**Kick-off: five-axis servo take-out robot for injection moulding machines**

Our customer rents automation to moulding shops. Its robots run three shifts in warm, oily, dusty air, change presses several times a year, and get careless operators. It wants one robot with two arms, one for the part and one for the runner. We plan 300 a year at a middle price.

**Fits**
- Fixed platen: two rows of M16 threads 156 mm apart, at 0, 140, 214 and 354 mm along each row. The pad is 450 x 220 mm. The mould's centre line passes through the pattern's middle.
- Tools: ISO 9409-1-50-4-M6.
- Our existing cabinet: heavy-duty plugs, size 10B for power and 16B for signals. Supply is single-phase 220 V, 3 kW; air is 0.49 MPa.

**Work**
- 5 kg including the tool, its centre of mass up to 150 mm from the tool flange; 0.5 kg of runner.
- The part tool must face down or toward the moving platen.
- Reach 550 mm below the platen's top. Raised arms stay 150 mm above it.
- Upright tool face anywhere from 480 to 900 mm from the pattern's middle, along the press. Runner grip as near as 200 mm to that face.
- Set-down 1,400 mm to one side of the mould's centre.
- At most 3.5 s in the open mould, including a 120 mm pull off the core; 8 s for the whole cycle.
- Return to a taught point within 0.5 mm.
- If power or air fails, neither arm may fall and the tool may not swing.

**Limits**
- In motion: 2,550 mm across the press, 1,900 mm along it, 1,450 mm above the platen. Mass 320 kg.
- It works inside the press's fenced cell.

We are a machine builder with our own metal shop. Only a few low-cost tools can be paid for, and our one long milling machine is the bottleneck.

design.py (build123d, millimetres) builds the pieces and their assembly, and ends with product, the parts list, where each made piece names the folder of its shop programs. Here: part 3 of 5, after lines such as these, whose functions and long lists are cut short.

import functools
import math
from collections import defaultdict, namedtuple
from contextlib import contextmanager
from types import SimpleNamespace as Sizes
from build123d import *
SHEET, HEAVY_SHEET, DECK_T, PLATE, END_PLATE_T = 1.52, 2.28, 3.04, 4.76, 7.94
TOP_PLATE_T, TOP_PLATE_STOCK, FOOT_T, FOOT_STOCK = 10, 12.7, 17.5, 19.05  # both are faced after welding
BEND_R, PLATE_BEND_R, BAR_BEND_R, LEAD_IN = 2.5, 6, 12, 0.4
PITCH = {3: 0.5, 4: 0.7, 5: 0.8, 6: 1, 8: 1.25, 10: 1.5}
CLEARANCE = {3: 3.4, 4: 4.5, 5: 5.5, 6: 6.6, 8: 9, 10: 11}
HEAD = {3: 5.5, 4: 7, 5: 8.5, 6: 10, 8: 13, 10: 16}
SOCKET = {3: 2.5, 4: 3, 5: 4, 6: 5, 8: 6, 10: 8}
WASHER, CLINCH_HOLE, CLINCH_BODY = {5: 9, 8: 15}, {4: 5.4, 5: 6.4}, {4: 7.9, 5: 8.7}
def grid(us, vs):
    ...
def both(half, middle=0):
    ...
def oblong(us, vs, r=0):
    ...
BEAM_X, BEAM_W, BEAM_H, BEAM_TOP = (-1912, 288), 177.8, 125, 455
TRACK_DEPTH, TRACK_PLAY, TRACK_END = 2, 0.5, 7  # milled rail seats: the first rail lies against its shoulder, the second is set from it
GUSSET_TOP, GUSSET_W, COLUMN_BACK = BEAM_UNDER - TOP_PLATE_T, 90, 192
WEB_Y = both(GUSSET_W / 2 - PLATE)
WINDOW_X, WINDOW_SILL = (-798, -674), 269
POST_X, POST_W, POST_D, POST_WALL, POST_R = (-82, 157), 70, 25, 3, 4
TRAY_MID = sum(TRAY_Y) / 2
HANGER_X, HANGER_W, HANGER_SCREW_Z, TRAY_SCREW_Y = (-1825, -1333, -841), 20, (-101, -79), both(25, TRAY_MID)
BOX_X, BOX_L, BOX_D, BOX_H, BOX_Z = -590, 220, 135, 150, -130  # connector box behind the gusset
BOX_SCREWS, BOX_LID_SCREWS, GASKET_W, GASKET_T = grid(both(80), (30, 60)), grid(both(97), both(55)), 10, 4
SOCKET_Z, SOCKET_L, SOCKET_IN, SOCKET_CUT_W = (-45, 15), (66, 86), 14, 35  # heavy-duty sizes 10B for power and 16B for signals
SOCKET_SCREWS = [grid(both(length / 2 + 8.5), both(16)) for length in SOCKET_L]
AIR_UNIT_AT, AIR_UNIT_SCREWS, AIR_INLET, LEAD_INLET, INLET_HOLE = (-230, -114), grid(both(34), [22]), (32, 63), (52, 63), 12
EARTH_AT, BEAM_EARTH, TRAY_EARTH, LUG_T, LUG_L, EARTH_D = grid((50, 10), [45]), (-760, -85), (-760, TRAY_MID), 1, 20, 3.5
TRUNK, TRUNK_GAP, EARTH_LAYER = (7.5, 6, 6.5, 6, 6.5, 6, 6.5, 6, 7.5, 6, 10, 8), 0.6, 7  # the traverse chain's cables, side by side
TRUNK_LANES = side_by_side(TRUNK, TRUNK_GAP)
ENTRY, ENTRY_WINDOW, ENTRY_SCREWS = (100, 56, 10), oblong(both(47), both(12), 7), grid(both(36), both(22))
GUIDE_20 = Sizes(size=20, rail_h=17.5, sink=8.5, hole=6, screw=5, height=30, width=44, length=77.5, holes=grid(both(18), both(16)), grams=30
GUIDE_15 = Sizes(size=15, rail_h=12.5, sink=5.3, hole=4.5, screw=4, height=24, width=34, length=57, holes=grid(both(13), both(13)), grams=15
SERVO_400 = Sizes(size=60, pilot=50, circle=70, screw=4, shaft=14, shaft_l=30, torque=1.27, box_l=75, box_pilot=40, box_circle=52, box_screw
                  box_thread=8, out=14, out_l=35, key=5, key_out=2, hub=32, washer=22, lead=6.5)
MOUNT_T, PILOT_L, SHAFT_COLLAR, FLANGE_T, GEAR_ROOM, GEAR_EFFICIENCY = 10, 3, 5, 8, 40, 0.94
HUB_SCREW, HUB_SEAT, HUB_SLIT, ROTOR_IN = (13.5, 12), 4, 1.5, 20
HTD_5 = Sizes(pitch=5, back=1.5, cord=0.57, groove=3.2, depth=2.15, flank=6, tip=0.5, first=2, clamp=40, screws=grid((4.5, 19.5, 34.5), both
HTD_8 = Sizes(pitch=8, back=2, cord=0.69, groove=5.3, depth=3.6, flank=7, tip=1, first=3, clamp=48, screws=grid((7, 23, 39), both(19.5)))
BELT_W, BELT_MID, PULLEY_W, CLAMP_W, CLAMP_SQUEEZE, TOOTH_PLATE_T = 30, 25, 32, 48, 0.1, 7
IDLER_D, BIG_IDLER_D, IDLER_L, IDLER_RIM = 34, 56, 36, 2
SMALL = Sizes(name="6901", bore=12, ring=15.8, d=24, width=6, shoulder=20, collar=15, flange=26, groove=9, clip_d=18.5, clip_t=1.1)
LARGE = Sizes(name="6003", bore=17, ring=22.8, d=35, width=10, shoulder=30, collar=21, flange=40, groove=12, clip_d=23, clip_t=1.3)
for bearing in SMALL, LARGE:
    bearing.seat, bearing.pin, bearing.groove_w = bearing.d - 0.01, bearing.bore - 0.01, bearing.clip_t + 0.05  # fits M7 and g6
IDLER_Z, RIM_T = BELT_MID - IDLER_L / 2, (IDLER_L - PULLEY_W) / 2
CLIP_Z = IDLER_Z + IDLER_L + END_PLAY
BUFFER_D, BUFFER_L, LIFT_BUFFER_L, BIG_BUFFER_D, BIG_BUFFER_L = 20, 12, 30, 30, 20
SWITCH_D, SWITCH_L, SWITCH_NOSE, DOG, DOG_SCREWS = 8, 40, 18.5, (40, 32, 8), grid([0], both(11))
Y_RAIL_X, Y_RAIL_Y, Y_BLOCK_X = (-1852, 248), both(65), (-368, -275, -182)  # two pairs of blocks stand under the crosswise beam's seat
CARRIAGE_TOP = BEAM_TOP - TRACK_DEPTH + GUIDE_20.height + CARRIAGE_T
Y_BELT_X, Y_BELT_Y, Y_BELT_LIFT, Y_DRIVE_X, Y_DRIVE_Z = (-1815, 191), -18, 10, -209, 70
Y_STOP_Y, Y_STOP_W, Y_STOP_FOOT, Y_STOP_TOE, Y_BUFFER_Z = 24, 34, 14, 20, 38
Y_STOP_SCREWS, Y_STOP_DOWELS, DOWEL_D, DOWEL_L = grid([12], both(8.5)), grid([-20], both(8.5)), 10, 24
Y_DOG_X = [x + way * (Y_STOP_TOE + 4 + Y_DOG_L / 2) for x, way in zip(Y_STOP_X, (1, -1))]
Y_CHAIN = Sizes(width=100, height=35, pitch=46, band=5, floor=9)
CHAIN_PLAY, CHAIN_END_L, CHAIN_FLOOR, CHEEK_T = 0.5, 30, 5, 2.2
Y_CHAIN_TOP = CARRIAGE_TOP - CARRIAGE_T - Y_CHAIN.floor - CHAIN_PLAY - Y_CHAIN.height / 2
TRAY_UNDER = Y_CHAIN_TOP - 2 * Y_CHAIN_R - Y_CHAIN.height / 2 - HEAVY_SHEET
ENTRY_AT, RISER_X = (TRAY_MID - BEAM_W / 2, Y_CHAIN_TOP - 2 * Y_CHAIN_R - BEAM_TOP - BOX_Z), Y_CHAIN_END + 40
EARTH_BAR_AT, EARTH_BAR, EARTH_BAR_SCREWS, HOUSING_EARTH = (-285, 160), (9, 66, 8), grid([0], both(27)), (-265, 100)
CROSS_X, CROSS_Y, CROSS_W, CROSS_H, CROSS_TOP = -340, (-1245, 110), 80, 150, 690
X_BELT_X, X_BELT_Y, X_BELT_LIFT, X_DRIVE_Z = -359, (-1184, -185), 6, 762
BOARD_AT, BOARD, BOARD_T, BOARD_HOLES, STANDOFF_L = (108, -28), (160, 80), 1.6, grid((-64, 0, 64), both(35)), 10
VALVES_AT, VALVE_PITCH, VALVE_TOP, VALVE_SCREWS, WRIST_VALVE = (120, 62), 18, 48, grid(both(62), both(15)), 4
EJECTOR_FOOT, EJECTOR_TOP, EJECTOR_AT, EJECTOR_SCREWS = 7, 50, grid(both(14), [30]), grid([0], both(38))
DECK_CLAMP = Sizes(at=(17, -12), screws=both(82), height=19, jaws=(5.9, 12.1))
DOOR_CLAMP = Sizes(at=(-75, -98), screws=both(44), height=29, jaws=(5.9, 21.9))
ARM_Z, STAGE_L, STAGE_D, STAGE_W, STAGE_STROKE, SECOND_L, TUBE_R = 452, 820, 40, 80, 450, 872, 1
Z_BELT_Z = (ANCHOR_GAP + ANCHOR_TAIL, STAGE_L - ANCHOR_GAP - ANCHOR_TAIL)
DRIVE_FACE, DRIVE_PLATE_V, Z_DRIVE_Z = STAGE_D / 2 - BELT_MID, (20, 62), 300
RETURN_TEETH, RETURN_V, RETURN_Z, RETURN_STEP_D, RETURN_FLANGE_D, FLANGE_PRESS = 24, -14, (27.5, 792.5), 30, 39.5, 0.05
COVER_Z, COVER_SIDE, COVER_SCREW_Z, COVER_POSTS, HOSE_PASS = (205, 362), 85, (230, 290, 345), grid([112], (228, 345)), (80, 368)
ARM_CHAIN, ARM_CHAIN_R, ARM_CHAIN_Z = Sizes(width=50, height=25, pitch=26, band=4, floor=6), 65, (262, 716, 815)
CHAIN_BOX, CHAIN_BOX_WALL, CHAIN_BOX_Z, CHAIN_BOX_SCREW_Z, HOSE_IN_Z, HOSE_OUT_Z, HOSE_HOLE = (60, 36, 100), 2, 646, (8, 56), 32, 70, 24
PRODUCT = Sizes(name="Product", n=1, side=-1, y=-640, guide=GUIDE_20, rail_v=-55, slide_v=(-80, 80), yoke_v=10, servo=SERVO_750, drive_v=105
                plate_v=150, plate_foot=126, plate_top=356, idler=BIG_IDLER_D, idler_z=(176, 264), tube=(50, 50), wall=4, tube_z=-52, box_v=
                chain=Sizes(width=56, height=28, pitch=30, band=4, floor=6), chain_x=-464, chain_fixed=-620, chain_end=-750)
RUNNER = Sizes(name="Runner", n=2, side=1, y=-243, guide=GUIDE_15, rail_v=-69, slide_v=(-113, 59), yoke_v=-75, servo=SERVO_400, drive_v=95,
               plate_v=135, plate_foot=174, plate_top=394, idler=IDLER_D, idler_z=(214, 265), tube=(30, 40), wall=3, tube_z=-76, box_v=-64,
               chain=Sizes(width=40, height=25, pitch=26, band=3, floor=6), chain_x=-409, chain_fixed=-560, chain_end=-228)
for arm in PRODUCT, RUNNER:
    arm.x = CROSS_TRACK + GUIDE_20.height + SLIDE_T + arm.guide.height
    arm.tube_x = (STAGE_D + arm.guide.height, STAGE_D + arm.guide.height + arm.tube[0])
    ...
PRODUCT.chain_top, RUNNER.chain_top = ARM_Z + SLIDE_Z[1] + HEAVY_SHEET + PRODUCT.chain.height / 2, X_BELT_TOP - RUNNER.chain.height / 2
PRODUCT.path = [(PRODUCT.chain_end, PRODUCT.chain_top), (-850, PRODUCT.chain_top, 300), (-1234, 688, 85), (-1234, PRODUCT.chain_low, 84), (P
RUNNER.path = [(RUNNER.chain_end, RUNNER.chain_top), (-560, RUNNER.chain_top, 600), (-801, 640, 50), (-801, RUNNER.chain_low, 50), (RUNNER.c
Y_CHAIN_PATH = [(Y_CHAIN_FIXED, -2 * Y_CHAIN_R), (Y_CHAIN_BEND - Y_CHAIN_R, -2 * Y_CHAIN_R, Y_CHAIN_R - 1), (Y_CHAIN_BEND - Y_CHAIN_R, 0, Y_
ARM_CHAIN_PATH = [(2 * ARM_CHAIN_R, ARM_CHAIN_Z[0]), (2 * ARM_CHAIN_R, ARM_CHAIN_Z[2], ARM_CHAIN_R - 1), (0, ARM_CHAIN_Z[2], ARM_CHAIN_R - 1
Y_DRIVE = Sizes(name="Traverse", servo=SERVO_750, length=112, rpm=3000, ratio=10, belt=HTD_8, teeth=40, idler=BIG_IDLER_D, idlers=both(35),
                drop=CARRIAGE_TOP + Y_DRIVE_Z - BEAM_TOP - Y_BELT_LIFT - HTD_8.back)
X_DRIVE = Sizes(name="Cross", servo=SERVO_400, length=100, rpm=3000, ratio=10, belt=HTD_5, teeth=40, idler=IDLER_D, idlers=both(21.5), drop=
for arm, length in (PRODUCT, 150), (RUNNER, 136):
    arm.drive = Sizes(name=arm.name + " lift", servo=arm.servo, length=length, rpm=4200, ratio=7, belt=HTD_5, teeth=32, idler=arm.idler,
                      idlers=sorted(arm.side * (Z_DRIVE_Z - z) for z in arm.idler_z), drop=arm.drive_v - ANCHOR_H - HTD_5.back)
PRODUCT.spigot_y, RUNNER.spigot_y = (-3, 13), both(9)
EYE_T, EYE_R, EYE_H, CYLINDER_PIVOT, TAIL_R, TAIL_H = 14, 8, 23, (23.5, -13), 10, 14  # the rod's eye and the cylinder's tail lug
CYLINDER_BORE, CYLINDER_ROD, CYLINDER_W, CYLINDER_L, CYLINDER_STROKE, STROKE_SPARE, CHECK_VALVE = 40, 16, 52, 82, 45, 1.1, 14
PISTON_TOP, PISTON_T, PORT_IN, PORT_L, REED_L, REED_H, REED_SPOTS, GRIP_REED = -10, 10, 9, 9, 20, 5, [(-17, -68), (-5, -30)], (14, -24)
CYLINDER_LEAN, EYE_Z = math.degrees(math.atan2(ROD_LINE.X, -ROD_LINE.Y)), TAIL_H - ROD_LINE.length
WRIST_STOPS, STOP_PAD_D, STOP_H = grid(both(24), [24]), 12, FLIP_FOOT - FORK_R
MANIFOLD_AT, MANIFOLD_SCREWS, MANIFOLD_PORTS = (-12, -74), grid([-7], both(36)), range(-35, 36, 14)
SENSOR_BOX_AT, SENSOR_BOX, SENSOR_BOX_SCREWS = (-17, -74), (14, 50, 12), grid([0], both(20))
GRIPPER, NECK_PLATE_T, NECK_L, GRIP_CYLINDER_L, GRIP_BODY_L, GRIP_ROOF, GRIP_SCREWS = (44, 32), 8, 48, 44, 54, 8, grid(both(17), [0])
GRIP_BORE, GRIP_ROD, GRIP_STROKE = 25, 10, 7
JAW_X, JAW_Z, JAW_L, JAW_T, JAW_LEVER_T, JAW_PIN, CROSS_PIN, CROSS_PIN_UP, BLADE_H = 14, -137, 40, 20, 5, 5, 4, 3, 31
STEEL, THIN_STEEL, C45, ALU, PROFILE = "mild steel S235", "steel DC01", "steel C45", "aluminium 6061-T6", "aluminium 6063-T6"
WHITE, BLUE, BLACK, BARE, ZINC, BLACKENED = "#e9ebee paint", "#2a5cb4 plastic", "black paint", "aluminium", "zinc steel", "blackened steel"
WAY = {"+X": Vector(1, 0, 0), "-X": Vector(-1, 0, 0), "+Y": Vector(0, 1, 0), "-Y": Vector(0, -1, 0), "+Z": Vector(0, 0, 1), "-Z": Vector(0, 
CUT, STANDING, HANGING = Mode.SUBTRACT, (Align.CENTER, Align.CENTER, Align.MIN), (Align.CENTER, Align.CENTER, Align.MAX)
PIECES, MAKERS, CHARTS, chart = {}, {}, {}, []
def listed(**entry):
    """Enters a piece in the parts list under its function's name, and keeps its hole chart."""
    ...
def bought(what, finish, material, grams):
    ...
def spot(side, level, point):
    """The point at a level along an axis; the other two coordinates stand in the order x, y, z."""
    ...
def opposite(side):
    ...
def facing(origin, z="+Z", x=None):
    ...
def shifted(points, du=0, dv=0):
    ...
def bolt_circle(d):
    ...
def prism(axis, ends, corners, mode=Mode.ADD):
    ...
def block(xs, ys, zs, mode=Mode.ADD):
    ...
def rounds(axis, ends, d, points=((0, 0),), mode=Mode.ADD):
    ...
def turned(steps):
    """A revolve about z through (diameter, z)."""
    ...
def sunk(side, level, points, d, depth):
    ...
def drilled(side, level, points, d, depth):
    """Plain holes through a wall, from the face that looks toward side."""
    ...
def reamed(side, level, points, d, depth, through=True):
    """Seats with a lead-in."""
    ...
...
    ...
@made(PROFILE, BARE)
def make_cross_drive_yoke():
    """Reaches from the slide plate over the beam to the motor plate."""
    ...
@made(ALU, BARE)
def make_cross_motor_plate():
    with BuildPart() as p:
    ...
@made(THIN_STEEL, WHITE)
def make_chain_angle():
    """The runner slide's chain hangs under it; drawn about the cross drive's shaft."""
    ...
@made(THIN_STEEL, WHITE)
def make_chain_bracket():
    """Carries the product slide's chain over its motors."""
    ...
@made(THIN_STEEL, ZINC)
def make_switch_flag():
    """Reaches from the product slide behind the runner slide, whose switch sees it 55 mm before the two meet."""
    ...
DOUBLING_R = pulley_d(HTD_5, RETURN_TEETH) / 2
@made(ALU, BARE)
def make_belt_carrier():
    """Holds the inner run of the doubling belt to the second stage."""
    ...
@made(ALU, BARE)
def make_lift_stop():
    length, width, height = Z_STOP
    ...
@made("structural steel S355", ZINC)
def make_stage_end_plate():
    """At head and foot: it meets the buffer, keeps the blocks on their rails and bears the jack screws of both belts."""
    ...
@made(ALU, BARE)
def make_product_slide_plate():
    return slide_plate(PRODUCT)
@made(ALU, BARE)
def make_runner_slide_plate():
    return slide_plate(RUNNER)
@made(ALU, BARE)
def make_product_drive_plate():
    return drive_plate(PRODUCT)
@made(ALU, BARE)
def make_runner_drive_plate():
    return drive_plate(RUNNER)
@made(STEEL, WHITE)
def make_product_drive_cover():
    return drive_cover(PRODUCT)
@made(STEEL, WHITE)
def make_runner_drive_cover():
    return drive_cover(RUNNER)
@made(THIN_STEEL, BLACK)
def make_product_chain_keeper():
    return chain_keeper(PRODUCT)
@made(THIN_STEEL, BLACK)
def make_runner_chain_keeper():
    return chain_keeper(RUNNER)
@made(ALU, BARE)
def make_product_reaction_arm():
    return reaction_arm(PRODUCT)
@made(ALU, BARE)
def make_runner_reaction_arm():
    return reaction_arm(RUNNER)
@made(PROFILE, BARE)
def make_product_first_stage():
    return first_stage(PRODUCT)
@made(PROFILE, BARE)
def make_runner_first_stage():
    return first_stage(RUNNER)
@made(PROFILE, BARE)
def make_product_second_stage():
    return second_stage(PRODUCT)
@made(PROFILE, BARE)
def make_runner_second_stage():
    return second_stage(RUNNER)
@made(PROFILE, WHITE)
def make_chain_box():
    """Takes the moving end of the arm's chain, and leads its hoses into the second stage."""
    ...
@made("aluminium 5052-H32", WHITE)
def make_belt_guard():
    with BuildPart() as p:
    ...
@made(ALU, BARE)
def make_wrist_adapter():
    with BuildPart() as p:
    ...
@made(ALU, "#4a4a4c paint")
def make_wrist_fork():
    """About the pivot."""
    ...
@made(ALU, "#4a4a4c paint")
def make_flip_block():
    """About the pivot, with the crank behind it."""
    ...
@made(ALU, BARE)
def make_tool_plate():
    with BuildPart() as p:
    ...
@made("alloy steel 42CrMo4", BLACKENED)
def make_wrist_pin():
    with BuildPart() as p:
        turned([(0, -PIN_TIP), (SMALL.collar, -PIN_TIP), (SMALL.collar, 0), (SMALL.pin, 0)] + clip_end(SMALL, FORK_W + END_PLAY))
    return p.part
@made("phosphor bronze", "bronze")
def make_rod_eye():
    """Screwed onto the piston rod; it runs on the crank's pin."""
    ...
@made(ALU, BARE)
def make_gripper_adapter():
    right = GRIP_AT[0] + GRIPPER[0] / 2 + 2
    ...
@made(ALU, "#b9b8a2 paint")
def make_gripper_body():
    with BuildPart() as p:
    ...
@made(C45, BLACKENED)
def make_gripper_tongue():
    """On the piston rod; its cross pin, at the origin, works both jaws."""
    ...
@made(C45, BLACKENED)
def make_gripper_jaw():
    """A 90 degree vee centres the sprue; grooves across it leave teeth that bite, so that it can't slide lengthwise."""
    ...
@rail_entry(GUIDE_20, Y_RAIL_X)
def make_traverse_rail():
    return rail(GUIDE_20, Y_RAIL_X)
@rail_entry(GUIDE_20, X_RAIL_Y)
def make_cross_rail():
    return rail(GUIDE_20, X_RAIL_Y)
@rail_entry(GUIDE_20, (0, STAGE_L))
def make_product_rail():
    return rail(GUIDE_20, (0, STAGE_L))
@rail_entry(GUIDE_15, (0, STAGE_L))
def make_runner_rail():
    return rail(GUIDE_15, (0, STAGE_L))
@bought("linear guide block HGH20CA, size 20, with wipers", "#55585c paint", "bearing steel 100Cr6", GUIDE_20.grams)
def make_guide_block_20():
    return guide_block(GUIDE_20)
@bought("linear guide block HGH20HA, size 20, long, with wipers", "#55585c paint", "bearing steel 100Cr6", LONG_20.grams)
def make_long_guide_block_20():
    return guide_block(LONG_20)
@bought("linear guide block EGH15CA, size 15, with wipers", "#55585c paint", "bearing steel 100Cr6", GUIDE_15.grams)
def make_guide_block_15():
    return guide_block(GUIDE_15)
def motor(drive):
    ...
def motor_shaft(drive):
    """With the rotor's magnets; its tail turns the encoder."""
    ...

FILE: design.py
def gearbox(s):
    half = s.size / 2
    with BuildPart() as p:
        turned([(0, PILOT_L), (s.box_pilot, PILOT_L), (s.box_pilot, 0), (s.size, 0), (s.size, -16), (s.size - 3, -17), (s.size - 3, -s.box_l), (0, -s.box_l)])
        prism("Z", (-s.box_l, 28 - s.box_l), oblong(both(half), both(half), 4))
        rounds("Z", (-s.box_l, PILOT_L + 0.5 - s.box_l), s.pilot + 0.04, mode=CUT)
        rounds("Z", (-s.box_l, -10), GEAR_ROOM, mode=CUT)
        rounds("Z", (-10, PILOT_L), s.out + 5.1, mode=CUT)
        drilled("+Y", half, shifted([HUB_SCREW], 0, -s.box_l), 8, half)  # for the hub's screw
        tapped("+Z", 0, bolt_circle(s.box_circle), s.box_screw, s.box_thread, False)
        tapped("-Z", -s.box_l, bolt_circle(s.circle), s.screw, 10, False)
    return p.part


def gearbox_output(s):
    with BuildPart() as p:
        turned([(0, -35), (GEAR_ROOM - 0.2, -35), (GEAR_ROOM - 0.2, -10.2), (s.out + 5, -10.2), (s.out + 5, SHAFT_COLLAR), (s.out, SHAFT_COLLAR),
                (s.out, s.out_l - 0.5), (s.out - 1, s.out_l), (0, s.out_l)])
        block((0, s.out / 2 + s.key_out), both(s.key / 2 - 0.01), (SHAFT_COLLAR + 3, s.out_l - 2))  # DIN 6885 key
        tapped("+Z", s.out_l, [(0, 0)], s.box_screw, 12, False)
    return p.part


def gearbox_input(s):
    """The sun wheel's slit hub, which a screw draws shut on the motor's shaft."""
    screw = shifted([HUB_SCREW], 0, -s.box_l)
    with BuildPart() as p:
        rounds("Z", (5 - s.box_l, -35.5), GEAR_ROOM - 0.2)
        rounds("Z", (-s.box_l, -35.5), s.shaft, mode=CUT)
        block((0, GEAR_ROOM), both(HUB_SLIT / 2), (-s.box_l, -35.5), CUT)
        sunk("+Y", GEAR_ROOM, screw, HEAD[4] + 0.5, GEAR_ROOM - HUB_SEAT)
        drilled("+Y", HUB_SEAT, screw, CLEARANCE[4], HUB_SEAT)
        tapped("+Y", -HUB_SLIT / 2, screw, 4, 16)
    return p.part


def belt_run(belt, ends):
    """The stretched belt, teeth down, from anchor to anchor."""
    length, half = ends[1] - ends[0], belt.groove / 2 - 0.1
    tooth = [(-half, 0), (-0.6 * half, 0.1 - belt.depth), (0.6 * half, 0.1 - belt.depth), (half, 0)]
    teeth = [corner for x in range(belt.first, int(length), belt.pitch) for corner in shifted(tooth, x)]
    with BuildPart() as p:
        prism("Y", both(BELT_W / 2), [(0, belt.back), (0, 0), *teeth, (length, 0), (length, belt.back)])
    return p.part


def bight_face(drive, grow, lift):
    """The area inside a belt that leaves its run round one idler, wraps the pulley and returns round the other."""
    big, small, floor = pulley_d(drive.belt, drive.teeth) / 2 + grow, drive.idler / 2 + drive.belt.back - grow, lift - drive.drop
    with BuildSketch(Plane.XY.offset(BELT_MID - BELT_W / 2)) as face:
        with BuildLine():
            feet, tops = [], []
            for way, (u, v) in zip((1, -1), idler_spots(drive)):
                centre = Vector(u, v)
                normal = (-centre).normalized().rotate(Axis.Z, -way * math.degrees(math.acos((big + small) / centre.length)))
                feet.append(Vector(u + way * math.sqrt(small ** 2 - (v - floor) ** 2), floor))
                tops.append(-normal * big)
                RadiusArc(feet[-1], centre + normal * small, -way * small)
                Line(centre + normal * small, tops[-1])
            ThreePointArc(tops[0], (0, big), tops[1])
            Line(*feet)
        make_face()
    return face.sketch


def belt_bight(drive):
    outside, inside = bight_face(drive, drive.belt.back, 0.05), bight_face(drive, 0, 0.6)
    with BuildPart() as p:
        extrude(outside, BELT_W, dir=(0, 0, 1))
        extrude(inside, BELT_W, dir=(0, 0, 1), mode=CUT)
    return p.part


def belt_entry(belt, use, length, finish="black rubber", steel=False):
    build, material, weight = ("polyurethane with high-flex steel cords", "TPU", 0.029) if steel else ("chloroprene with glass cords", "rubber CR", 0.023)
    return bought(f"timing belt HTD {belt.pitch}M, {BELT_W} mm wide, {build}, {use}", finish, material, weight * belt.pitch * length)


def open_belt(drive, ends, drives=1, **kind):
    """Parts list entries for the run and the bight of one open length of belt."""
    edges = bight_face(drive, drive.belt.cord, drive.belt.back).edges()
    run, bight = ends[1] - ends[0], sum(e.length for e in edges) - 2 * edges.sort_by(Axis.Y)[0].length
    use = f"one open length of {round((run + drives * bight) / drive.belt.pitch)} teeth"
    return [belt_entry(drive.belt, use, length, **kind) for length in (run, bight)]


Y_BELT, X_BELT = open_belt(Y_DRIVE, Y_BELT_X), open_belt(X_DRIVE, X_BELT_Y, 2)
PRODUCT_BELT, RUNNER_BELT = open_belt(PRODUCT.drive, Z_BELT_Z, steel=True), open_belt(RUNNER.drive, Z_BELT_Z, finish="#b8b8b8 plastic")


@Y_BELT[0]
def make_traverse_belt():
    return belt_run(HTD_8, Y_BELT_X)


@Y_BELT[1]
def make_traverse_belt_bight():
    return belt_bight(Y_DRIVE)


@X_BELT[0]
def make_cross_belt():
    return belt_run(HTD_5, X_BELT_Y)


@X_BELT[1]
def make_cross_belt_bight():
    return belt_bight(X_DRIVE)


@PRODUCT_BELT[0]
def make_product_lift_belt():
    return belt_run(HTD_5, Z_BELT_Z)


@PRODUCT_BELT[1]
def make_product_lift_belt_bight():
    return belt_bight(PRODUCT.drive)


@RUNNER_BELT[0]
def make_runner_lift_belt():
    return belt_run(HTD_5, Z_BELT_Z)


@RUNNER_BELT[1]
def make_runner_lift_belt_bight():
    return belt_bight(RUNNER.drive)


@belt_entry(HTD_5, "endless, 1650 long", 1650, steel=True)
def make_doubling_belt():
    span = RETURN_Z[1] - RETURN_Z[0]
    with BuildPart() as p:
        with BuildSketch():
            SlotCenterToCenter(span, 2 * (DOUBLING_R + HTD_5.back))
            SlotCenterToCenter(span, 2 * DOUBLING_R, mode=CUT)
        extrude(amount=BELT_W / 2, both=True)
    return p.part


def stations(path, step):
    """Points and directions at even steps along a line with rounded corners."""
    with BuildLine() as line:
        last = Vector(path[0])
        for before, (u, v, r), after in zip(path, path[1:-1], path[2:]):
            corner = Vector(u, v)
            a, b = (corner - Vector(before[:2])).normalized(), (Vector(after[:2]) - corner).normalized()
            lead = r * math.tan(math.radians(a.get_angle(b)) / 2)
            Line(last, corner - a * lead)
            TangentArc(corner - a * lead, last := corner + b * lead, tangent=a)
        Line(last, path[-1])
    wire = line.wire()
    count = round(wire.length / step)
    return [(wire @ (k / count), wire % (k / count)) for k in range(count + 1)]


def energy_chain(chain, path, foot=0):
    """Side bands and cross bars in the xy plane. foot: the side, left 1 or right -1, on which the first link is screwed down."""
    pins, half, inner = stations(path, chain.pitch), chain.height / 2, chain.width / 2 - chain.band
    notch = [(-1, half), (0, half - 7), (1, half)]
    edges = [[tuple(at + way * u + way.rotate(Axis.Z, 90) * side * v)[:2] for k, (at, way) in enumerate(pins) for u, v in (notch if 0 < k < len(pins) - 1 else [(0, half)])] for side in (1, -1)]
    links = [Location((a + b) / 2, math.degrees(math.atan2((b - a).Y, (b - a).X))) for (a, _), (b, _) in zip(pins, pins[1:])]
    with BuildPart() as p:
        for ends in (-chain.width / 2, -inner), (inner, chain.width / 2):
            prism("Z", ends, edges[0] + edges[1][::-1])
        with BuildSketch():
            with Locations(*links[abs(foot):]):
                with Locations((0, half - 2.5), (0, 2.5 - half)):
                    Rectangle(0.5 * chain.pitch, 2.4)
        extrude(amount=inner, both=True)
        for side, z in zip(("-Z", "+Z"), both(chain.width / 2)):
            sunk(side, z, [(at.X, at.Y) for at, _ in pins[1:-1]], 6, 1)
        if foot:
            (x, y), side = path[0], "-Y" if foot < 0 else "+Y"
            block((x - CHAIN_END_L, x), (y - foot * half, y - foot * (half - CHAIN_FLOOR)), both(inner))
            screwed(side, y - foot * (half - CHAIN_FLOOR), grid(foot_screws(x), [0]), 4, 8, CHAIN_FLOOR, 2, "Button screw")
    return p.part


def chain_end(chain):
    """The end bracket, with brass thread inserts: its base on z = 0, the chain along x."""
    half = chain.width / 2 + CHAIN_PLAY / 2
    with BuildPart() as p:
        block(both(CHAIN_END_L / 2), both(half + CHEEK_T), (0, chain.floor + chain.height - 3))
        block(both(CHAIN_END_L / 2), both(half), (chain.floor, 100), CUT)
        tapped("-Z", 0, grid([0], chain_screws(chain)), 4, chain.floor)
    return p.part


def chain_entry(chain, grams):
    return bought(f"energy chain {chain.height} x {chain.width}, pitch {chain.pitch}, with end brackets", "#26282c plastic", "PA6-GF30", grams)


@chain_entry(Y_CHAIN, 1400)
def make_traverse_chain():
    return energy_chain(Y_CHAIN, Y_CHAIN_PATH, 1)


@chain_entry(Y_CHAIN, 60)
def make_traverse_chain_end():
    return chain_end(Y_CHAIN)


@chain_entry(PRODUCT.chain, 700)
def make_product_chain():
    return energy_chain(PRODUCT.chain, shifted(PRODUCT.path, -PRODUCT.chain_end, -PRODUCT.chain_top), 1)


@chain_entry(PRODUCT.chain, 20)
def make_product_chain_end():
    return chain_end(PRODUCT.chain)


@chain_entry(RUNNER.chain, 350)
def make_runner_chain():
    return energy_chain(RUNNER.chain, shifted(RUNNER.path, -RUNNER.chain_end, -RUNNER.chain_top), -1)


@chain_entry(RUNNER.chain, 15)
def make_runner_chain_end():
    return chain_end(RUNNER.chain)


@chain_entry(ARM_CHAIN, 330)
def make_arm_chain():
    return energy_chain(ARM_CHAIN, ARM_CHAIN_PATH)


@chain_entry(ARM_CHAIN, 18)
def make_arm_chain_end():
    return chain_end(ARM_CHAIN)


def buffer(d, length, thread):
    with BuildPart() as p:
        turned([(0, 0), (d, 0), (d, length - 2), (d - 4, length), (0, length)])
        stud("-Z", 0, thread, 10)
    return p.part


@bought("urethane buffer 20 x 12 with M6 stud", "black rubber", "TPU", 10)
def make_buffer():
    return buffer(BUFFER_D, BUFFER_L, 6)


@bought("urethane buffer 20 x 30 with M6 stud", "black rubber", "TPU", 17)
def make_lift_buffer():
    return buffer(BUFFER_D, LIFT_BUFFER_L, 6)


@bought("stop bolt M6 with urethane buffer head and lock nut", "black rubber", "TPU", 7)
def make_stop_bolt():
    """z = 0 is the face that its lock nut bears on."""
    with BuildPart() as p:
        stud("-Z", 4, 6, 14)
        hexagon(10, 3.2)
        turned([(0, 4), (STOP_PAD_D, 4), (STOP_PAD_D, STOP_H - 0.5), (STOP_PAD_D - 1, STOP_H), (0, STOP_H)])
    return p.part


@bought("urethane buffer 30 x 20 with M8 stud", "#eceae2 plastic", "TPU", 28)
def make_traverse_buffer():
    return buffer(BIG_BUFFER_D, BIG_BUFFER_L, 8)


def proximity_switch(nose):
    """z = 0 is the face that its lock nut bears on."""
    with BuildPart() as p:
        stud("-Z", nose, SWITCH_D, SWITCH_L, 1)
        hexagon(13, 4)
    return p.part


SWITCH = "inductive proximity switch M8 x 1, range 2 mm on steel and aluminium alike, 24 V NPN, with lock nut"


@bought(SWITCH, "#d9822b plastic", "brass C360", 20)
def make_home_switch():
    return proximity_switch(SWITCH_NOSE)


@bought(SWITCH + ", set further out", "#d9822b plastic", "brass C360", 20)
def make_product_lift_home_switch():
    return proximity_switch(SWITCH_NOSE + GUIDE_20.height - GUIDE_15.height)


def air_cylinder(width, depth, length, bore, rod, stroke, port=PORT_L, spare=0):
    """A compact cylinder hanging from z = 0, with two elbow flow controls on its +x side. spare: the stroke left above the piston."""
    room = PISTON_TOP + spare - PISTON_T - stroke, PISTON_TOP + spare
    prism("Z", (-length, 0), oblong(both(width / 2), both(depth / 2), 2))
    rounds("Z", room, bore, mode=CUT)
    rounds("Z", (-length, room[0]), rod + 0.1, mode=CUT)
    rounds("X", (width / 2, width / 2 + port), port, grid([0], (-PORT_IN, PORT_IN - length)))


def piston_rod(bore, rod, end):
    rounds("Z", (PISTON_TOP - PISTON_T, PISTON_TOP), bore - 0.1)
    rounds("Z", (end, PISTON_TOP), rod)


WRIST_CYLINDER = "compact pneumatic cylinder, bore 40, stroke 45, magnetic piston, with bushed tail lug and flow controls with pilot check valves"
GRIP_CYLINDER = "compact pneumatic cylinder, bore 25, stroke 7, magnetic piston"


@bought(WRIST_CYLINDER, "#3c3c3e paint", ALU, 450)
def make_wrist_cylinder():
    """It swings on its tail lug, so that the rod bears no side load. The check valves shut the air in if the supply fails."""
    with BuildPart() as p:
        air_cylinder(CYLINDER_W, CYLINDER_W, CYLINDER_L, CYLINDER_BORE, CYLINDER_ROD, CYLINDER_STROKE, CHECK_VALVE, STROKE_SPARE)
        block(both(EYE_T / 2), both(TAIL_R), (0, TAIL_H))
        rounds("X", both(EYE_T / 2), 2 * TAIL_R, [(0, TAIL_H)])
        reamed("-X", -EYE_T / 2, [(0, TAIL_H)], DOWEL_D + 0.06, EYE_T)
        tapped("-X", -CYLINDER_W / 2, REED_SPOTS, 3, 4.5, False)
    return p.part


@bought(WRIST_CYLINDER, "chrome", C45, 150)
def make_wrist_piston_rod():
    with BuildPart() as p:
        piston_rod(CYLINDER_BORE, CYLINDER_ROD, EYE_Z + EYE_H)
        stud("-Z", EYE_Z + EYE_H, 8, 10)
    return p.part


@bought(GRIP_CYLINDER, BARE, ALU, 140)
def make_gripper_cylinder():
    with BuildPart() as p:
        air_cylinder(*GRIPPER, GRIP_CYLINDER_L, GRIP_BORE, GRIP_ROD, GRIP_STROKE)
        drilled("+Z", 0, GRIP_SCREWS, CLEARANCE[4], GRIP_CYLINDER_L)
        tapped("+Y", GRIPPER[1] / 2, [GRIP_REED], 3, 5, False)
    return p.part


@bought(GRIP_CYLINDER, "chrome", C45, 40)
def make_gripper_piston_rod():
    end = JAW_Z + CROSS_PIN_UP + BLADE_H + NECK_L
    with BuildPart() as p:
        piston_rod(GRIP_BORE, GRIP_ROD, end)
        stud("-Z", end, 5, 8)
    return p.part


@bought("cylinder position sensor, reed switch 24 V", "#b5b5b5 plastic", "PA6", 5)
def make_reed_switch():
    with BuildPart() as p:
        block((-5, REED_L), both(4), (0, REED_H))
        screwed("+Z", REED_H, [(0, 0)], 3, 6, REED_H, 3)
    return p.part


@bought("six-way manifold with push-in fittings for the tool's vacuum and grip lines", "#33302f plastic", "PA6", 90)
def make_tool_manifold():
    """The arm's hoses enter its side; the tool's leave sideways too, by the elbows on its front."""
    with BuildPart() as p:
        prism("Y", (-16, 0), oblong((-11, 15), both(44), 2))
        rounds("X", (-23, -11), 11, grid([-8], MANIFOLD_PORTS))
        rounds("Y", (-22, -8), 10, grid((-17, 6), MANIFOLD_PORTS))
        screwed("-Y", -16, MANIFOLD_SCREWS, 4, 25, 16)
    return p.part


@bought("sensor box 24 V with two keyed M8 sockets, for the tool's grip switches", "#b5b5b5 plastic", "PA6", 25)
def make_tool_sensor_box():
    with BuildPart() as p:
        prism("Z", (0, SENSOR_BOX[2]), oblong(both(SENSOR_BOX[0] / 2), both(SENSOR_BOX[1] / 2), 2))
        rounds("Z", (0, SENSOR_BOX[2] + 4), 10, grid([0], both(8)))
        sunk("+Z", SENSOR_BOX[2] + 4, grid([0], both(8)), 7, 7)
        screwed("+Z", SENSOR_BOX[2], SENSOR_BOX_SCREWS, 4, 16, SENSOR_BOX[2], 4)
    return p.part


@bought("valve bank, five single and one double solenoid 5/2 valves 24 V 1 W on a manifold, with plug", "#c9cbcd paint", ALU, 940)
def make_valve_bank():
    """The wrist's valve has a coil at each end, and stays as it is without current. The grips are shut without current, and the ejectors suck; under current their valves feed the blow-off instead."""
    with BuildPart() as p:
        block(both(68), both(24), (0, 20))
        with Locations((0, 0, 20)):
            with GridLocations(VALVE_PITCH, 0, 6, 1):
                Box(VALVE_PITCH - 1, 70, VALVE_TOP - 20, align=STANDING)
        block(both((VALVE_PITCH - 1) / 2, VALVE_PITCH * (WRIST_VALVE - 2.5)), (0, 56), (20, VALVE_TOP))
        screwed("+Z", 20, VALVE_SCREWS, 4, 25, 20)
    return p.part

@bought("vacuum ejector with check valve, air-piloted blow-off valve, filter and vacuum switch 24 V", "#303234 plastic", "PA6", 110)
def make_vacuum_ejector():
    """The check valve keeps the cups' vacuum if the air fails."""
    with BuildPart() as p:
        block(both(9), both(44), (0, EJECTOR_FOOT))
        block(both(9), both(31), (0, EJECTOR_TOP))
        screwed("+Z", EJECTOR_FOOT, EJECTOR_SCREWS, 4, 16, EJECTOR_FOOT)
    return p.part


@bought("air filter-regulator G1/4 with gauge, pressure switch and bracket", "#8d9094 paint", ALU, 550)
def make_air_unit():
    with BuildPart() as p:
        block(both(42), (0, 4), (-20, 32))
        block(both(25), (4, 58), both(20))
        rounds("Z", (-110, -20), 40, [(0, AIR_INLET[0])])  # bowl
        rounds("Z", (20, 55), 32, [(0, AIR_INLET[0])])  # knob
        rounds("Y", (58, 76), 38)  # gauge
        screwed("+Y", 4, AIR_UNIT_SCREWS, 6, 12, 4)
    return p.part


def heavy_socket(length, screws):
    """A bulkhead housing, with its locking lever toward +y."""
    half = length / 2
    with BuildPart() as p:
        prism("Z", (14, 20), oblong(both(half + 3), (-4, 34), 3))
        block(both(half), (-4, 29), (14, 20), CUT)
        prism("Z", (0, 4), oblong(both(half + 13.5), both(21.5), 4))
        prism("Z", (-SOCKET_IN, 28), oblong(both(half), both(17), 2))
        prism("Z", (14, 28), oblong(both(half - 3), both(14), 2), CUT)
        screwed("+Z", 4, screws, 4, 10, 4)
    return p.part


@bought("keyed heavy-duty connector socket, size 10B bulkhead housing with single lever, 18 poles and earth, 16 A 500 V", "#8d9094 paint", "aluminium A380", 170)
def make_power_socket():
    return heavy_socket(SOCKET_L[0], SOCKET_SCREWS[0])


@bought("keyed heavy-duty connector socket, size 16B bulkhead housing with single lever, 72 poles 10 A 250 V", "#8d9094 paint", "aluminium A380", 210)
def make_cabinet_socket():
    return heavy_socket(SOCKET_L[1], SOCKET_SCREWS[1])


@bought("split cable entry frame IP54, with a strain relief grommet for each cable", "#26282c plastic", "PA6", 60)
def make_cable_entry_frame():
    with BuildPart() as p:
        prism("Z", (0, ENTRY[2]), oblong(both(ENTRY[0] / 2), both(ENTRY[1] / 2), 5))
        for d, at in [*zip(TRUNK, grid(TRUNK_LANES, [0])), (EARTH_D, (TRUNK_LANES[5], EARTH_LAYER))]:
            drilled("+Z", ENTRY[2], [at], d, ENTRY[2])
        screwed("+Z", ENTRY[2], ENTRY_SCREWS, 4, 16, ENTRY[2])
    return p.part


@bought("self-adhesive EPDM foam sealing strip 10 x 4", "black rubber", "foam", 3)
def make_box_gasket():
    """On the lid's flange; the box's edge presses into it."""
    with BuildPart() as p:
        block(both(BOX_L / 2), (1, BOX_D - BEND_R), (-GASKET_T, 0))
        block(both(BOX_L / 2 - GASKET_W), (1 + GASKET_W, BOX_D), (-GASKET_T, 0), CUT)
    return p.part


def round_grommet(hole, wall):
    """z = 0 is the wall's outer face."""
    bore = hole - 3.6
    with BuildPart() as p:
        turned([(bore, 0), (bore + 2, 1.5), (hole + 4, 1.5), (hole + 4, 0), (hole, 0), (hole, -wall), (hole + 1, -wall), (hole + 1, -wall - 1.5), (bore + 2, -wall - 1.5), (bore, -wall)])
    return p.part


@bought("round cable grommet for a 12 mm hole", "black rubber", "rubber EPDM", 1)
def make_inlet_grommet():
    return round_grommet(INLET_HOLE, HEAVY_SHEET)


@bought("round cable grommet for a 24 mm hole in a 4 mm wall", "black rubber", "rubber EPDM", 2)
def make_product_hose_grommet():
    return round_grommet(HOSE_HOLE, PRODUCT.wall)


@bought("round cable grommet for a 24 mm hole in a 3 mm wall", "black rubber", "rubber EPDM", 2)
def make_runner_hose_grommet():
    return round_grommet(HOSE_HOLE, RUNNER.wall)


def cable_clamp(c):
    with BuildPart() as p:
        block(both(c.screws[1] + 6), both(9), (0, c.height))
        block(both(c.screws[1] - 5.5), both(9), c.jaws, CUT)
        screwed("+Z", c.height, grid(c.screws, [0]), 4, c.height + 6, c.height)
    return p.part


@bought("cable clamp strip with foam jaws, strain relief for one row of leads and hoses", "#26282c plastic", "PA6", 45)
def make_deck_cable_clamp():
    return cable_clamp(DECK_CLAMP)


@bought("cable clamp strip with foam jaws, strain relief for two rows of cables and hoses", "#26282c plastic", "PA6", 35)
def make_door_cable_clamp():
    return cable_clamp(DOOR_CLAMP)


def ring_terminal(d):
    rounds("Z", (0, LUG_T), 2 * d)
    block((0, LUG_L), both(2.5), (0, LUG_T))
    rounds("X", (LUG_L / 2, LUG_L), 5, [(0, 3)])


@bought("ring terminal M6 for the earth wire, 2.5 mm2", "steel", "copper", 2)
def make_earth_lug():
    with BuildPart() as p:
        ring_terminal(6)
        screwed("+Z", LUG_T, [(0, 0)], 6, 12, LUG_T)
    return p.part


@bought("toothed ring terminal M5 for the earth wire, 2.5 mm2", "steel", "copper", 2)
def make_bonding_lug():
    with BuildPart() as p:
        ring_terminal(5)
        drilled("+Z", LUG_T, [(0, 0)], 5.3, LUG_T)
    return p.part


@bought("earth terminal bar, four ways, 2.5 mm2", "brass", "brass C360", 35)
def make_earth_bar():
    with BuildPart() as p:
        Box(*EARTH_BAR, align=STANDING)
        screwed("+Z", EARTH_BAR[2], EARTH_BAR_SCREWS, 4, 16, EARTH_BAR[2])
    return p.part


def hexagon(across_flats, height):
    with BuildSketch() as section:
        RegularPolygon(across_flats / 2, 6, major_radius=False)
    extrude(section.sketch, height)


def standoff(d, across_flats, length):
    with BuildPart() as p:
        hexagon(across_flats, length)
        stud("-Z", 0, d, 2 * d - 1)
        tapped("+Z", length, [(0, 0)], d, 2 * d, False)
    return p.part


@bought("hexagon standoff M3 x 10, male and female", "brass", "brass C360", 2)
def make_standoff():
    return standoff(3, 5.5, STANDOFF_L)


@bought("hexagon standoff M5 x 90, male and female", ZINC, "free-cutting steel 11SMnPb30", 39)
def make_cover_post():
    return standoff(5, 8, COVER_SIDE - DRIVE_FACE)


def clinch_nut(d):
    with BuildPart() as p:
        turned([(d, -0.9), (CLINCH_HOLE[d], -0.9), (CLINCH_HOLE[d], 0), (CLINCH_BODY[d], 0), (CLINCH_BODY[d], 2), (d, 2)])
    return p.part


@listed(bought="CLINCH M4")
def make_clinch_nut_m4():
    return clinch_nut(4)


@listed(bought="CLINCH M5")
def make_clinch_nut_m5():
    return clinch_nut(5)


@listed(bought="STUD M5x18")
def make_clinch_stud_m5():
    with BuildPart() as p:
        rounds("Z", (0, 18), 5)
    return p.part


@listed(bought="ISO7040 M5")
def make_lock_nut():
    with BuildPart() as p:
        hexagon(8, 4.7)
        rounds("Z", (0, 6.2), 7)
        rounds("Z", (0, 6.2), 5, mode=CUT)
    return p.part


def ring(bore, outside, width):
    with BuildPart() as p:
        turned([(bore, 0), (outside, 0), (outside, width), (bore, width)])
    return p.part


@listed(bought="BEARING 6901")
def make_bearing_6901_inner_ring():
    return ring(SMALL.bore, SMALL.ring, SMALL.width)


@listed(bought="BEARING 6901")
def make_bearing_6901_outer_ring():
    return ring(SMALL.ring + 0.1, SMALL.d, SMALL.width)


@listed(bought="BEARING 6003")
def make_bearing_6003_inner_ring():
    return ring(LARGE.bore, LARGE.ring, LARGE.width)


@listed(bought="BEARING 6003")
def make_bearing_6003_outer_ring():
    return ring(LARGE.ring + 0.1, LARGE.d, LARGE.width)


def retaining_clip(b):
    with BuildPart() as p:
        turned([(b.groove, 0), (b.clip_d, 0), (b.clip_d, b.clip_t), (b.groove, b.clip_t)])
        block((0, b.clip_d), both(0.42 * b.groove), (0, b.clip_t), CUT)
    return p.part


@listed(bought="DIN6799 9")
def make_retaining_clip_9():
    return retaining_clip(SMALL)


@listed(bought="DIN6799 12")
def make_retaining_clip_12():
    return retaining_clip(LARGE)


@functools.cache
def make_fastener(kind, d, length):
    washer = 0.2 * d * (kind == "Washer screw")
    top = {"Screw": d, "Washer screw": d + washer, "Button screw": 0.55 * d}.get(kind, 0)
    with BuildPart() as p:
        if kind == "Dowel":
            turned([(0, 0), (0.8 * d, 0), (d, 0.1 * d), (d, length - 0.1 * d), (0.8 * d, length), (0, length)])
        else:
            head = {"Set screw": [], "Button screw": [(1.9 * d, 0), (1.9 * d, 0.1 * d), (0.9 * d, top)]}.get(kind, [(HEAD[d], 0), (HEAD[d], top)])
            turned([(0, washer - length), (d, washer - length), (d, 0), *head, (0, top)])
            if washer:
                rounds("Z", (0, washer), WASHER[d])
            with BuildSketch(Plane.XY.offset(top)):
                RegularPolygon((SOCKET[d] if top >= d else 0.55 * d) / 2, 6, major_radius=False)
            extrude(amount=-0.45 * d, mode=CUT)
    return p.part


TRAVERSE_MOTOR = "AC servo motor 750 W, 220 V, 2.39 N m, 3000 rpm, 80 flange, with 2500-line encoder"
TRAVERSE_GEARBOX = "planetary gearbox PLE80, 10:1, with reinforced output bearings"


@bought(TRAVERSE_MOTOR, "#202124 paint", ALU, 1800)
def make_traverse_motor():
    return motor(Y_DRIVE)


@bought(TRAVERSE_MOTOR, "steel", C45, 600)
def make_traverse_motor_shaft():
    return motor_shaft(Y_DRIVE)


@bought(TRAVERSE_GEARBOX, BARE, ALU, 1450)
def make_traverse_gearbox():
    return gearbox(Y_DRIVE.servo)


@bought(TRAVERSE_GEARBOX, "steel", C45, 380)
def make_traverse_gearbox_output():
    return gearbox_output(Y_DRIVE.servo)


@bought(TRAVERSE_GEARBOX, "steel", C45, 270)
def make_traverse_gearbox_input():
    return gearbox_input(Y_DRIVE.servo)


CROSS_MOTOR = "AC servo motor 400 W, 220 V, 1.27 N m, 3000 rpm, 60 flange, with 2500-line encoder"
CROSS_GEARBOX = "planetary gearbox PLE60, 10:1, with reinforced output bearings"


@bought(CROSS_MOTOR, "#202124 paint", ALU, 1000)
def make_cross_motor():
    return motor(X_DRIVE)


@bought(CROSS_MOTOR, "steel", C45, 290)
def make_cross_motor_shaft():
    return motor_shaft(X_DRIVE)


@bought(CROSS_GEARBOX, BARE, ALU, 480)
def make_cross_gearbox():
    return gearbox(X_DRIVE.servo)


@bought(CROSS_GEARBOX, "steel", C45, 290)
def make_cross_gearbox_output():
    return gearbox_output(X_DRIVE.servo)


@bought(CROSS_GEARBOX, "steel", C45, 230)
def make_cross_gearbox_input():
    return gearbox_input(X_DRIVE.servo)


PRODUCT_LIFT_MOTOR = "AC servo motor 750 W, 220 V, 2.39 N m, 3000 rpm (5000 at most), 80 flange, with 2500-line encoder and 24 V brake 3.2 N m"
PRODUCT_LIFT_GEARBOX = "planetary gearbox PLE80, 7:1, with reinforced output bearings"


@bought(PRODUCT_LIFT_MOTOR, "#202124 paint", ALU, 2200)
def make_product_lift_motor():
    return motor(PRODUCT.drive)


@bought(PRODUCT_LIFT_MOTOR, "steel", C45, 950)
def make_product_lift_motor_shaft():
    return motor_shaft(PRODUCT.drive)


@bought(PRODUCT_LIFT_GEARBOX, BARE, ALU, 1450)
def make_product_lift_gearbox():
    return gearbox(PRODUCT.drive.servo)


@bought(PRODUCT_LIFT_GEARBOX, "steel", C45, 380)
def make_product_lift_gearbox_output():
    return gearbox_output(PRODUCT.drive.servo)


@bought(PRODUCT_LIFT_GEARBOX, "steel", C45, 270)
def make_product_lift_gearbox_input():
    return gearbox_input(PRODUCT.drive.servo)


RUNNER_LIFT_MOTOR = "AC servo motor 400 W, 220 V, 1.27 N m, 3000 rpm (5000 at most), 60 flange, with 2500-line encoder and 24 V brake 1.5 N m"
RUNNER_LIFT_GEARBOX = "planetary gearbox PLE60, 7:1, with reinforced output bearings"


@bought(RUNNER_LIFT_MOTOR, "#202124 paint", ALU, 1280)
def make_runner_lift_motor():
    return motor(RUNNER.drive)


@bought(RUNNER_LIFT_MOTOR, "steel", C45, 450)
def make_runner_lift_motor_shaft():
    return motor_shaft(RUNNER.drive)


@bought(RUNNER_LIFT_GEARBOX, BARE, ALU, 480)
def make_runner_lift_gearbox():
    return gearbox(RUNNER.drive.servo)


@bought(RUNNER_LIFT_GEARBOX, "steel", C45, 290)
def make_runner_lift_gearbox_output():
    return gearbox_output(RUNNER.drive.servo)


@bought(RUNNER_LIFT_GEARBOX, "steel", C45, 230)
def make_runner_lift_gearbox_input():
    return gearbox_input(RUNNER.drive.servo)


# ======================================================================== assembly
PLACES, BODIES, SPOTS, LOOSE_SCREWS = defaultdict(list), defaultdict(list), {}, {}
ORDER, JOINS, JOINTS, COUPLES, STOPS, LOOPS, DRIVES, CABLES = [[]], [], [], [], [], [], [], []
STANDARDS = {"Screw": "ISO4762 M", "Button screw": "ISO7380 M", "Set screw": "ISO4026 M", "Dowel": "ISO2338 "}
SHORT_SCREW = 12  # these, stubby ones and set screws stretch too little to stay tight, and come with a locking patch
ON_BEAM, ON_CARRIAGE, ON_CROSS = Pos(0, 0, BEAM_TOP), Pos(0, 0, CARRIAGE_TOP), Pos(CROSS_X, 0, CROSS_TOP)
ON_DECK, BOX_AT = ON_CROSS * Pos(0, 0, DECK_T), Pos(BOX_X, BEAM_W / 2, BEAM_TOP + BOX_Z)
AIR_AT, LUGS = Pos(AIR_UNIT_AT[0], BEAM_W / 2, BEAM_TOP + AIR_UNIT_AT[1]), {}
Y_DRIVE_AT = facing((Y_DRIVE_X, Y_BELT_Y + BELT_MID, CARRIAGE_TOP + Y_DRIVE_Z), "-Y")


def point(at, *xyz):
    return (at * Pos(*xyz)).position


def listing(vector):
    return [round(v, 3) + 0.0 for v in vector]


def heading(at, side):
    return listing(point(at, *WAY[side]) - at.position)


def on_arm(arm, x, v, z, up="+Z", along=None):
    """A place in an arm's own sizes; V is its outward direction."""
    outward = {"+V": "+Y", "-V": "-Y"} if arm.side > 0 else {"+V": "-Y", "-V": "+Y"}
    return facing((arm.x + x, arm.y + arm.side * v, ARM_Z + z), outward.get(up, up), outward.get(along, along))


def arm_end(arm):
    return on_arm(arm, sum(arm.tube_x) / 2, arm.tube_v, arm.tube_z)


def place(name, body, at):
    PLACES[name].append(at)
    copy = f"{name}-{len(PLACES[name])}"
    BODIES[body].append(copy)
    SPOTS[copy] = body, at
    if name in MAKERS:
        MAKERS[name]()
        LOOSE_SCREWS[copy] = [b for b in CHARTS[name] if b.screw]
    return copy


def bring(copies, way, travel=40):
    ORDER[-1].append({"put": copies, **({"in_place": way} if isinstance(way, str) else {"from": way, "travel": travel} if ORDER[-1] else {})})


def fasteners(kind, d, length, body, at, side, level, points, reach=12):
    name = f"{kind} {'M' * (kind != 'Dowel')}{d}x{length}"
    if kind == "Set screw" or kind != "Dowel" and length <= max(SHORT_SCREW, 2 * d):
        name += " with nylon patch"
    if kind in STANDARDS:
        PIECES[name] = {"bought": f"{STANDARDS[kind]}{d}x{length}", **({"finish": ZINC} if (kind, d) == ("Button screw", 4) else {})}
    else:
        PIECES[name] = {"bought": f"socket cap screw M{d} x {length}, class 8.8, with captive washer, ISO 10644", "finish": BLACKENED, "material": "bolt steel 23MnB4",
                        "grams": round(0.00785 * make_fastener(kind, d, length).volume, 1),
                        "threads": [{"male": True, "d": d, "pitch": PITCH[d], "from": [0, 0, 0], "to": [0, 0, 0.2 * d - length]}]}
    copies = [place(name, body, at * facing(spot(side, level, p), side)) for p in points]
    bring(copies, heading(at, side), length + reach)
    return copies


def side_of(bore):
    return next(name for name, way in WAY.items() if way.dot(bore.out) > 0.9)


def fasten(copy, *only, where=lambda at: True):
    """Drives the screws that a copy's holes call for; only: those of this thread or length, or from this side."""
    (body, at), sets = SPOTS[copy], defaultdict(list)
    for b in list(LOOSE_SCREWS[copy]):
        side = side_of(b)
        if where(b.at) and all(want in (side, f"M{b.screw[1]}", b.screw[2]) for want in only):
            LOOSE_SCREWS[copy].remove(b)
            seat = list(b.at - b.out * b.sink)
            sets[b.screw, side, round(seat.pop("XYZ".index(side[1])), 3)].append(seat)
    for (screw, side, level), points in sets.items():
        fasteners(*screw, body, at, side, level, points)


def fit(name, body, at, side="+Z", travel=40, screws=True, join=None, to=()):
    """Brings a piece in from one of its own sides, and screws or joins it."""
    copy = place(name, body, at)
    bring([copy], heading(at, side) if side in WAY else side, travel)
    JOINS.extend([copy, other, join] for other in to)
    if screws:
        fasten(copy)
    return copy


def fit_unit(parts, at, side, travel=50):
    copies = [place(name, body, at) for name, body in parts]
    bring(copies, heading(at, side), travel)
    fasten(copies[0])
    return copies


@contextmanager
def aside(name, way, travel):
    ORDER.append([])
    yield
    steps = ORDER.pop()
    ORDER[-1] += [{"group": name, "steps": steps}, {"put": ["@" + name], "from": way, "travel": travel}]


def press_in(sheet):
    # A sheet's clinch nuts and studs are pressed in before it is coated, with their threads masked; listed as a step of assembly
    body, at = SPOTS[sheet]
    for b in CHARTS[sheet.rpartition("-")[0]]:
        if b.clinch:
            up, way, reach = (opposite(side_of(b)), "-Z", 20) if "stud" in b.clinch else (side_of(b), "+Z", 5)
            fit(b.clinch, body, at * facing(b.at, up), way, reach, join="press", to=[sheet])


def fit_sheet(name, body, at, side="+Z", travel=40):
    with aside(name.lower(), heading(at, side), travel):
        copy = fit(name, body, at, screws=False)
        press_in(copy)
    fasten(copy)
    return copy


def bond(body, at, *wires):
    """Ring terminals under a lock nut on a sheet's earth stud, round which the sheet is left bare."""
    for k, wire in enumerate(wires):
        LUGS[wire] = at * Pos(0, 0, k * LUG_T) * Rot(0, 0, 180 * k)
        fit("Bonding lug", body, LUGS[wire], travel=20)
    fit("Lock nut", body, at * Pos(0, 0, len(wires) * LUG_T), travel=20)


def joint(name, kind, on, moves, at, side, **more):
    JOINTS.append({"name": name, "type": kind, "on": on, "moves": moves, "at": listing(at.position), "axis": heading(at, side), **more})


def fit_bearing(b, inner_body, outer_body, at, side, seat):
    _, outer = fit_unit([(f"Bearing {b.name} inner ring", inner_body), (f"Bearing {b.name} outer ring", outer_body)], at, side, 15)
    JOINS.append([outer, seat, "press"])


def fit_roller(name, title, pin, b):
    """An idler or return pulley with its two bearings, slid onto its pin and kept there by a clip."""
    body, at = SPOTS[pin]
    roller_at = at * Pos(0, 0, IDLER_Z)
    with aside(title, heading(at, "+Z"), 60):
        roller = fit(name, title, roller_at)
        for side, seat, rim in ("-Z", 0, 0), ("+Z", IDLER_L - b.width, IDLER_L - RIM_T):
            fit_bearing(b, body, title, roller_at * Pos(0, 0, seat), side, roller)
            if name == "Return pulley":
                fit("Pulley flange", title, roller_at * Pos(0, 0, rim), side, 15, join="press", to=[roller])
    fit(f"Retaining clip {b.groove}", body, at * Pos(0, 0, CLIP_Z) * Rot(0, 0, 90), "-X", b.clip_d, join="snap", to=[pin])
    joint(title, "hinge", body, title, at * Pos(0, 0, BELT_MID), "+Z")
    return roller

def fit_drive(drive, axis, plate, at, plugs):
    """Idlers, gearbox, motor and pulley on their plate; plugs: how the motor is turned. Returns what threads its belt."""
    s, name, body, wheel, rotor = drive.servo, drive.name, SPOTS[plate][0], f"{axis} pulley", f"{axis} rotor"
    box_at, motor_at = at * Pos(0, 0, -MOUNT_T), at * Pos(0, 0, -MOUNT_T - s.box_l) * Rot(0, 0, plugs)
    roller, b = ("Idler", SMALL) if drive.idler == IDLER_D else ("Traverse idler", LARGE)
    pins = [fit(f"{roller} pin", body, at * Pos(*centre)) for centre in idler_spots(drive)]
    fasten(plate, "M8")
    _, output, hub = fit_unit([(f"{name} gearbox", body), (f"{name} gearbox output", wheel), (f"{name} gearbox input", rotor)], box_at, "-Z", 60)
    fasteners("Screw", s.box_screw, 16, body, at, "+Z", 0, bolt_circle(s.box_circle))
    case, shaft = fit_unit([(f"{name} motor", body), (f"{name} motor shaft", rotor)], motor_at, "-Z")
    fasteners("Screw", 4, 12, rotor, box_at, "+Y", HUB_SEAT, shifted([HUB_SCREW], 0, -s.box_l), s.size)
    JOINS.append([hub, shaft, "clamp"])
    pulley = fit(f"{name} pulley", wheel, at, travel=60)
    fit("Small end disc" if s is SERVO_400 else "Large end disc", wheel, at * Pos(0, 0, pulley_floor(s)))
    titles = [f"{axis} idler {k}" for k in "AB"]
    idlers = [fit_roller(roller, title, pin, b) for title, pin in zip(titles, pins)]
    joint(wheel, "hinge", body, wheel, box_at, "+Z")
    joint(rotor, "hinge", body, rotor, motor_at, "+Z")
    lead = drive.belt.pitch * drive.teeth
    force = s.torque * drive.ratio * GEAR_EFFICIENCY * 2000 * math.pi / lead
    # The rated force holds to 3000 rpm; above that, up to the lifts' top speed, the motor's power limits it
    DRIVES.append({"joint": axis, "by": [case, shaft], "rated": round(force), "peak": round(3 * force), "speed": round(drive.rpm / 60 * lead / drive.ratio), "brake": axis[0] == "Z"})

    def thread(belt):
        bight = fit(f"{name} belt bight", body, at, "threaded")
        # The motor turns the pulley, whose teeth climb along the belt by one lead a turn, and the idlers only roll along; listed from the axis back to the motor
        COUPLES.extend({"follows": title, "drive": axis, "between": [idler_, belt], "friction": True} for title, idler_ in zip(titles, idlers))
        COUPLES.append({"follows": wheel, "drive": titles[0], "between": [pulley, idlers[0]], "belt": bight, "crossed": True})
        COUPLES.append({"follows": rotor, "drive": wheel, "ratio": drive.ratio, "between": [hub, output], "unit": True})
    return thread


def fit_belt(name, belt, lift, body, ends, threads):
    """A belt through its drives, its teeth shut into an anchor at each end; the anchors' screws are tightened once it is taut."""
    run = fit(name, body, ends[0] * Pos(0, 0, lift), "threaded")
    for thread in threads:
        thread(run)
    for at in ends:
        top = at * Pos(0, 0, lift + land(belt))
        fit("Clamp plate" if belt is HTD_5 else "Traverse clamp plate", body, top, travel=15)
        fasteners("Screw", 4, 10 if lift == X_BELT_LIFT else 16, body, top, "+Z", PLATE, belt.screws)


def build_frame():
    foot = fit("Foot", "frame", Pos())
    first = fit("Gusset", "frame", Pos(0, WEB_Y[1], 0), join="weld", to=[foot])
    webs = [fit("Belly", "frame", Pos(), "-Y", 100, join="weld", to=[first]),
            fit("Column back", "frame", Pos(COLUMN_BACK, 0, FOOT_T), "-Y", 100, join="weld", to=[first, foot]),
            fit("Window liner", "frame", Pos(WINDOW_X[0], 0, WINDOW_SILL), "-Y", 100, join="weld", to=[first])]
    gussets = [fit("Gusset", "frame", Pos(0, -GUSSET_W / 2, 0), "-Y", 100, join="weld", to=[foot, *webs]), first]
    posts = [fit("Post", "frame", Pos(x, y, FOOT_T), side, join="weld", to=[gusset, foot])
             for gusset, side, y in zip(gussets, ("-Y", "+Y"), both((GUSSET_W + POST_D) / 2)) for x in POST_X]
    top = fit("Top plate", "frame", Pos(0, 0, GUSSET_TOP), screws=False, join="weld", to=gussets + posts)  # MAG fillet welds
    fit("Traverse beam", "frame", ON_BEAM)
    fasten(top, where=lambda at: at.Y < 0)
    fasten(top)
    for y in Y_RAIL_Y:
        fit("Traverse rail", "frame", ON_BEAM * Pos(Y_RAIL_X[0], y, -TRACK_DEPTH))
    for x in HANGER_X:
        fit("Tray hanger", "frame", ON_BEAM * Pos(x, 0), "+Y")
    fit_sheet("Traverse tray", "frame", Pos(0, 0, TRAY_UNDER), "+Z", 200)
    for at in grid(HANGER_X, TRAY_SCREW_Y):
        fit("Lock nut", "frame", facing((*at, TRAY_UNDER - END_PLATE_T), "-Z"), travel=12)
    bond("frame", facing((*TRAY_EARTH, TRAY_UNDER), "-Z", "-Y"), "tray")
    fit("Traverse chain", "frame", facing((0, TRAY_MID, Y_CHAIN_TOP), "-Y"), "+Y", 200)
    with aside("connector box", [0, 1, 0], 150):
        box = fit("Connector box", "frame", BOX_AT, screws=False)
        press_in(box)
        fit("Cable entry frame", "frame", BOX_AT * facing((-BOX_L / 2, *ENTRY_AT), "-X"))
    fasten(box)
    for wire, on, level, at in ("supply", BOX_AT, HEAVY_SHEET, EARTH_AT[0]), ("trunk", BOX_AT, HEAVY_SHEET, EARTH_AT[1]), ("beam", ON_BEAM, BEAM_W / 2, BEAM_EARTH):
        LUGS[wire] = on * facing(spot("+Y", level, at), "+Y", "-Z")
        fit("Earth lug", "frame", LUGS[wire], travel=150)
    for at in AIR_INLET, LEAD_INLET:
        fit("Inlet grommet", "frame", BOX_AT * facing((BOX_L / 2, *at), "+X"), travel=15, join="snap", to=[box])
    for name, z, along in zip(("Power socket", "Cabinet socket"), SOCKET_Z, ("-Y", "+Y")):
        fit(name, "frame", BOX_AT * facing((BOX_L / 2, BOX_D / 2, z), "+X", along))
    with aside("connector box lid", [0, 1, 0], 150):
        lid = fit("Connector box lid", "frame", BOX_AT, screws=False)
        for turn in 0, 180:
            fit("Box gasket", "frame", BOX_AT * Rot(0, turn, 0) * Pos(0, 0, BOX_H / 2 + BEND_R), "-Z", 20, join="glue", to=[lid])
    fasten(lid)
    fit("Air unit", "frame", AIR_AT, "+Y")
    for x in Y_DOG_X:
        fit("Traverse switch dog", "frame", ON_BEAM * Pos(x, Y_STOP_Y))
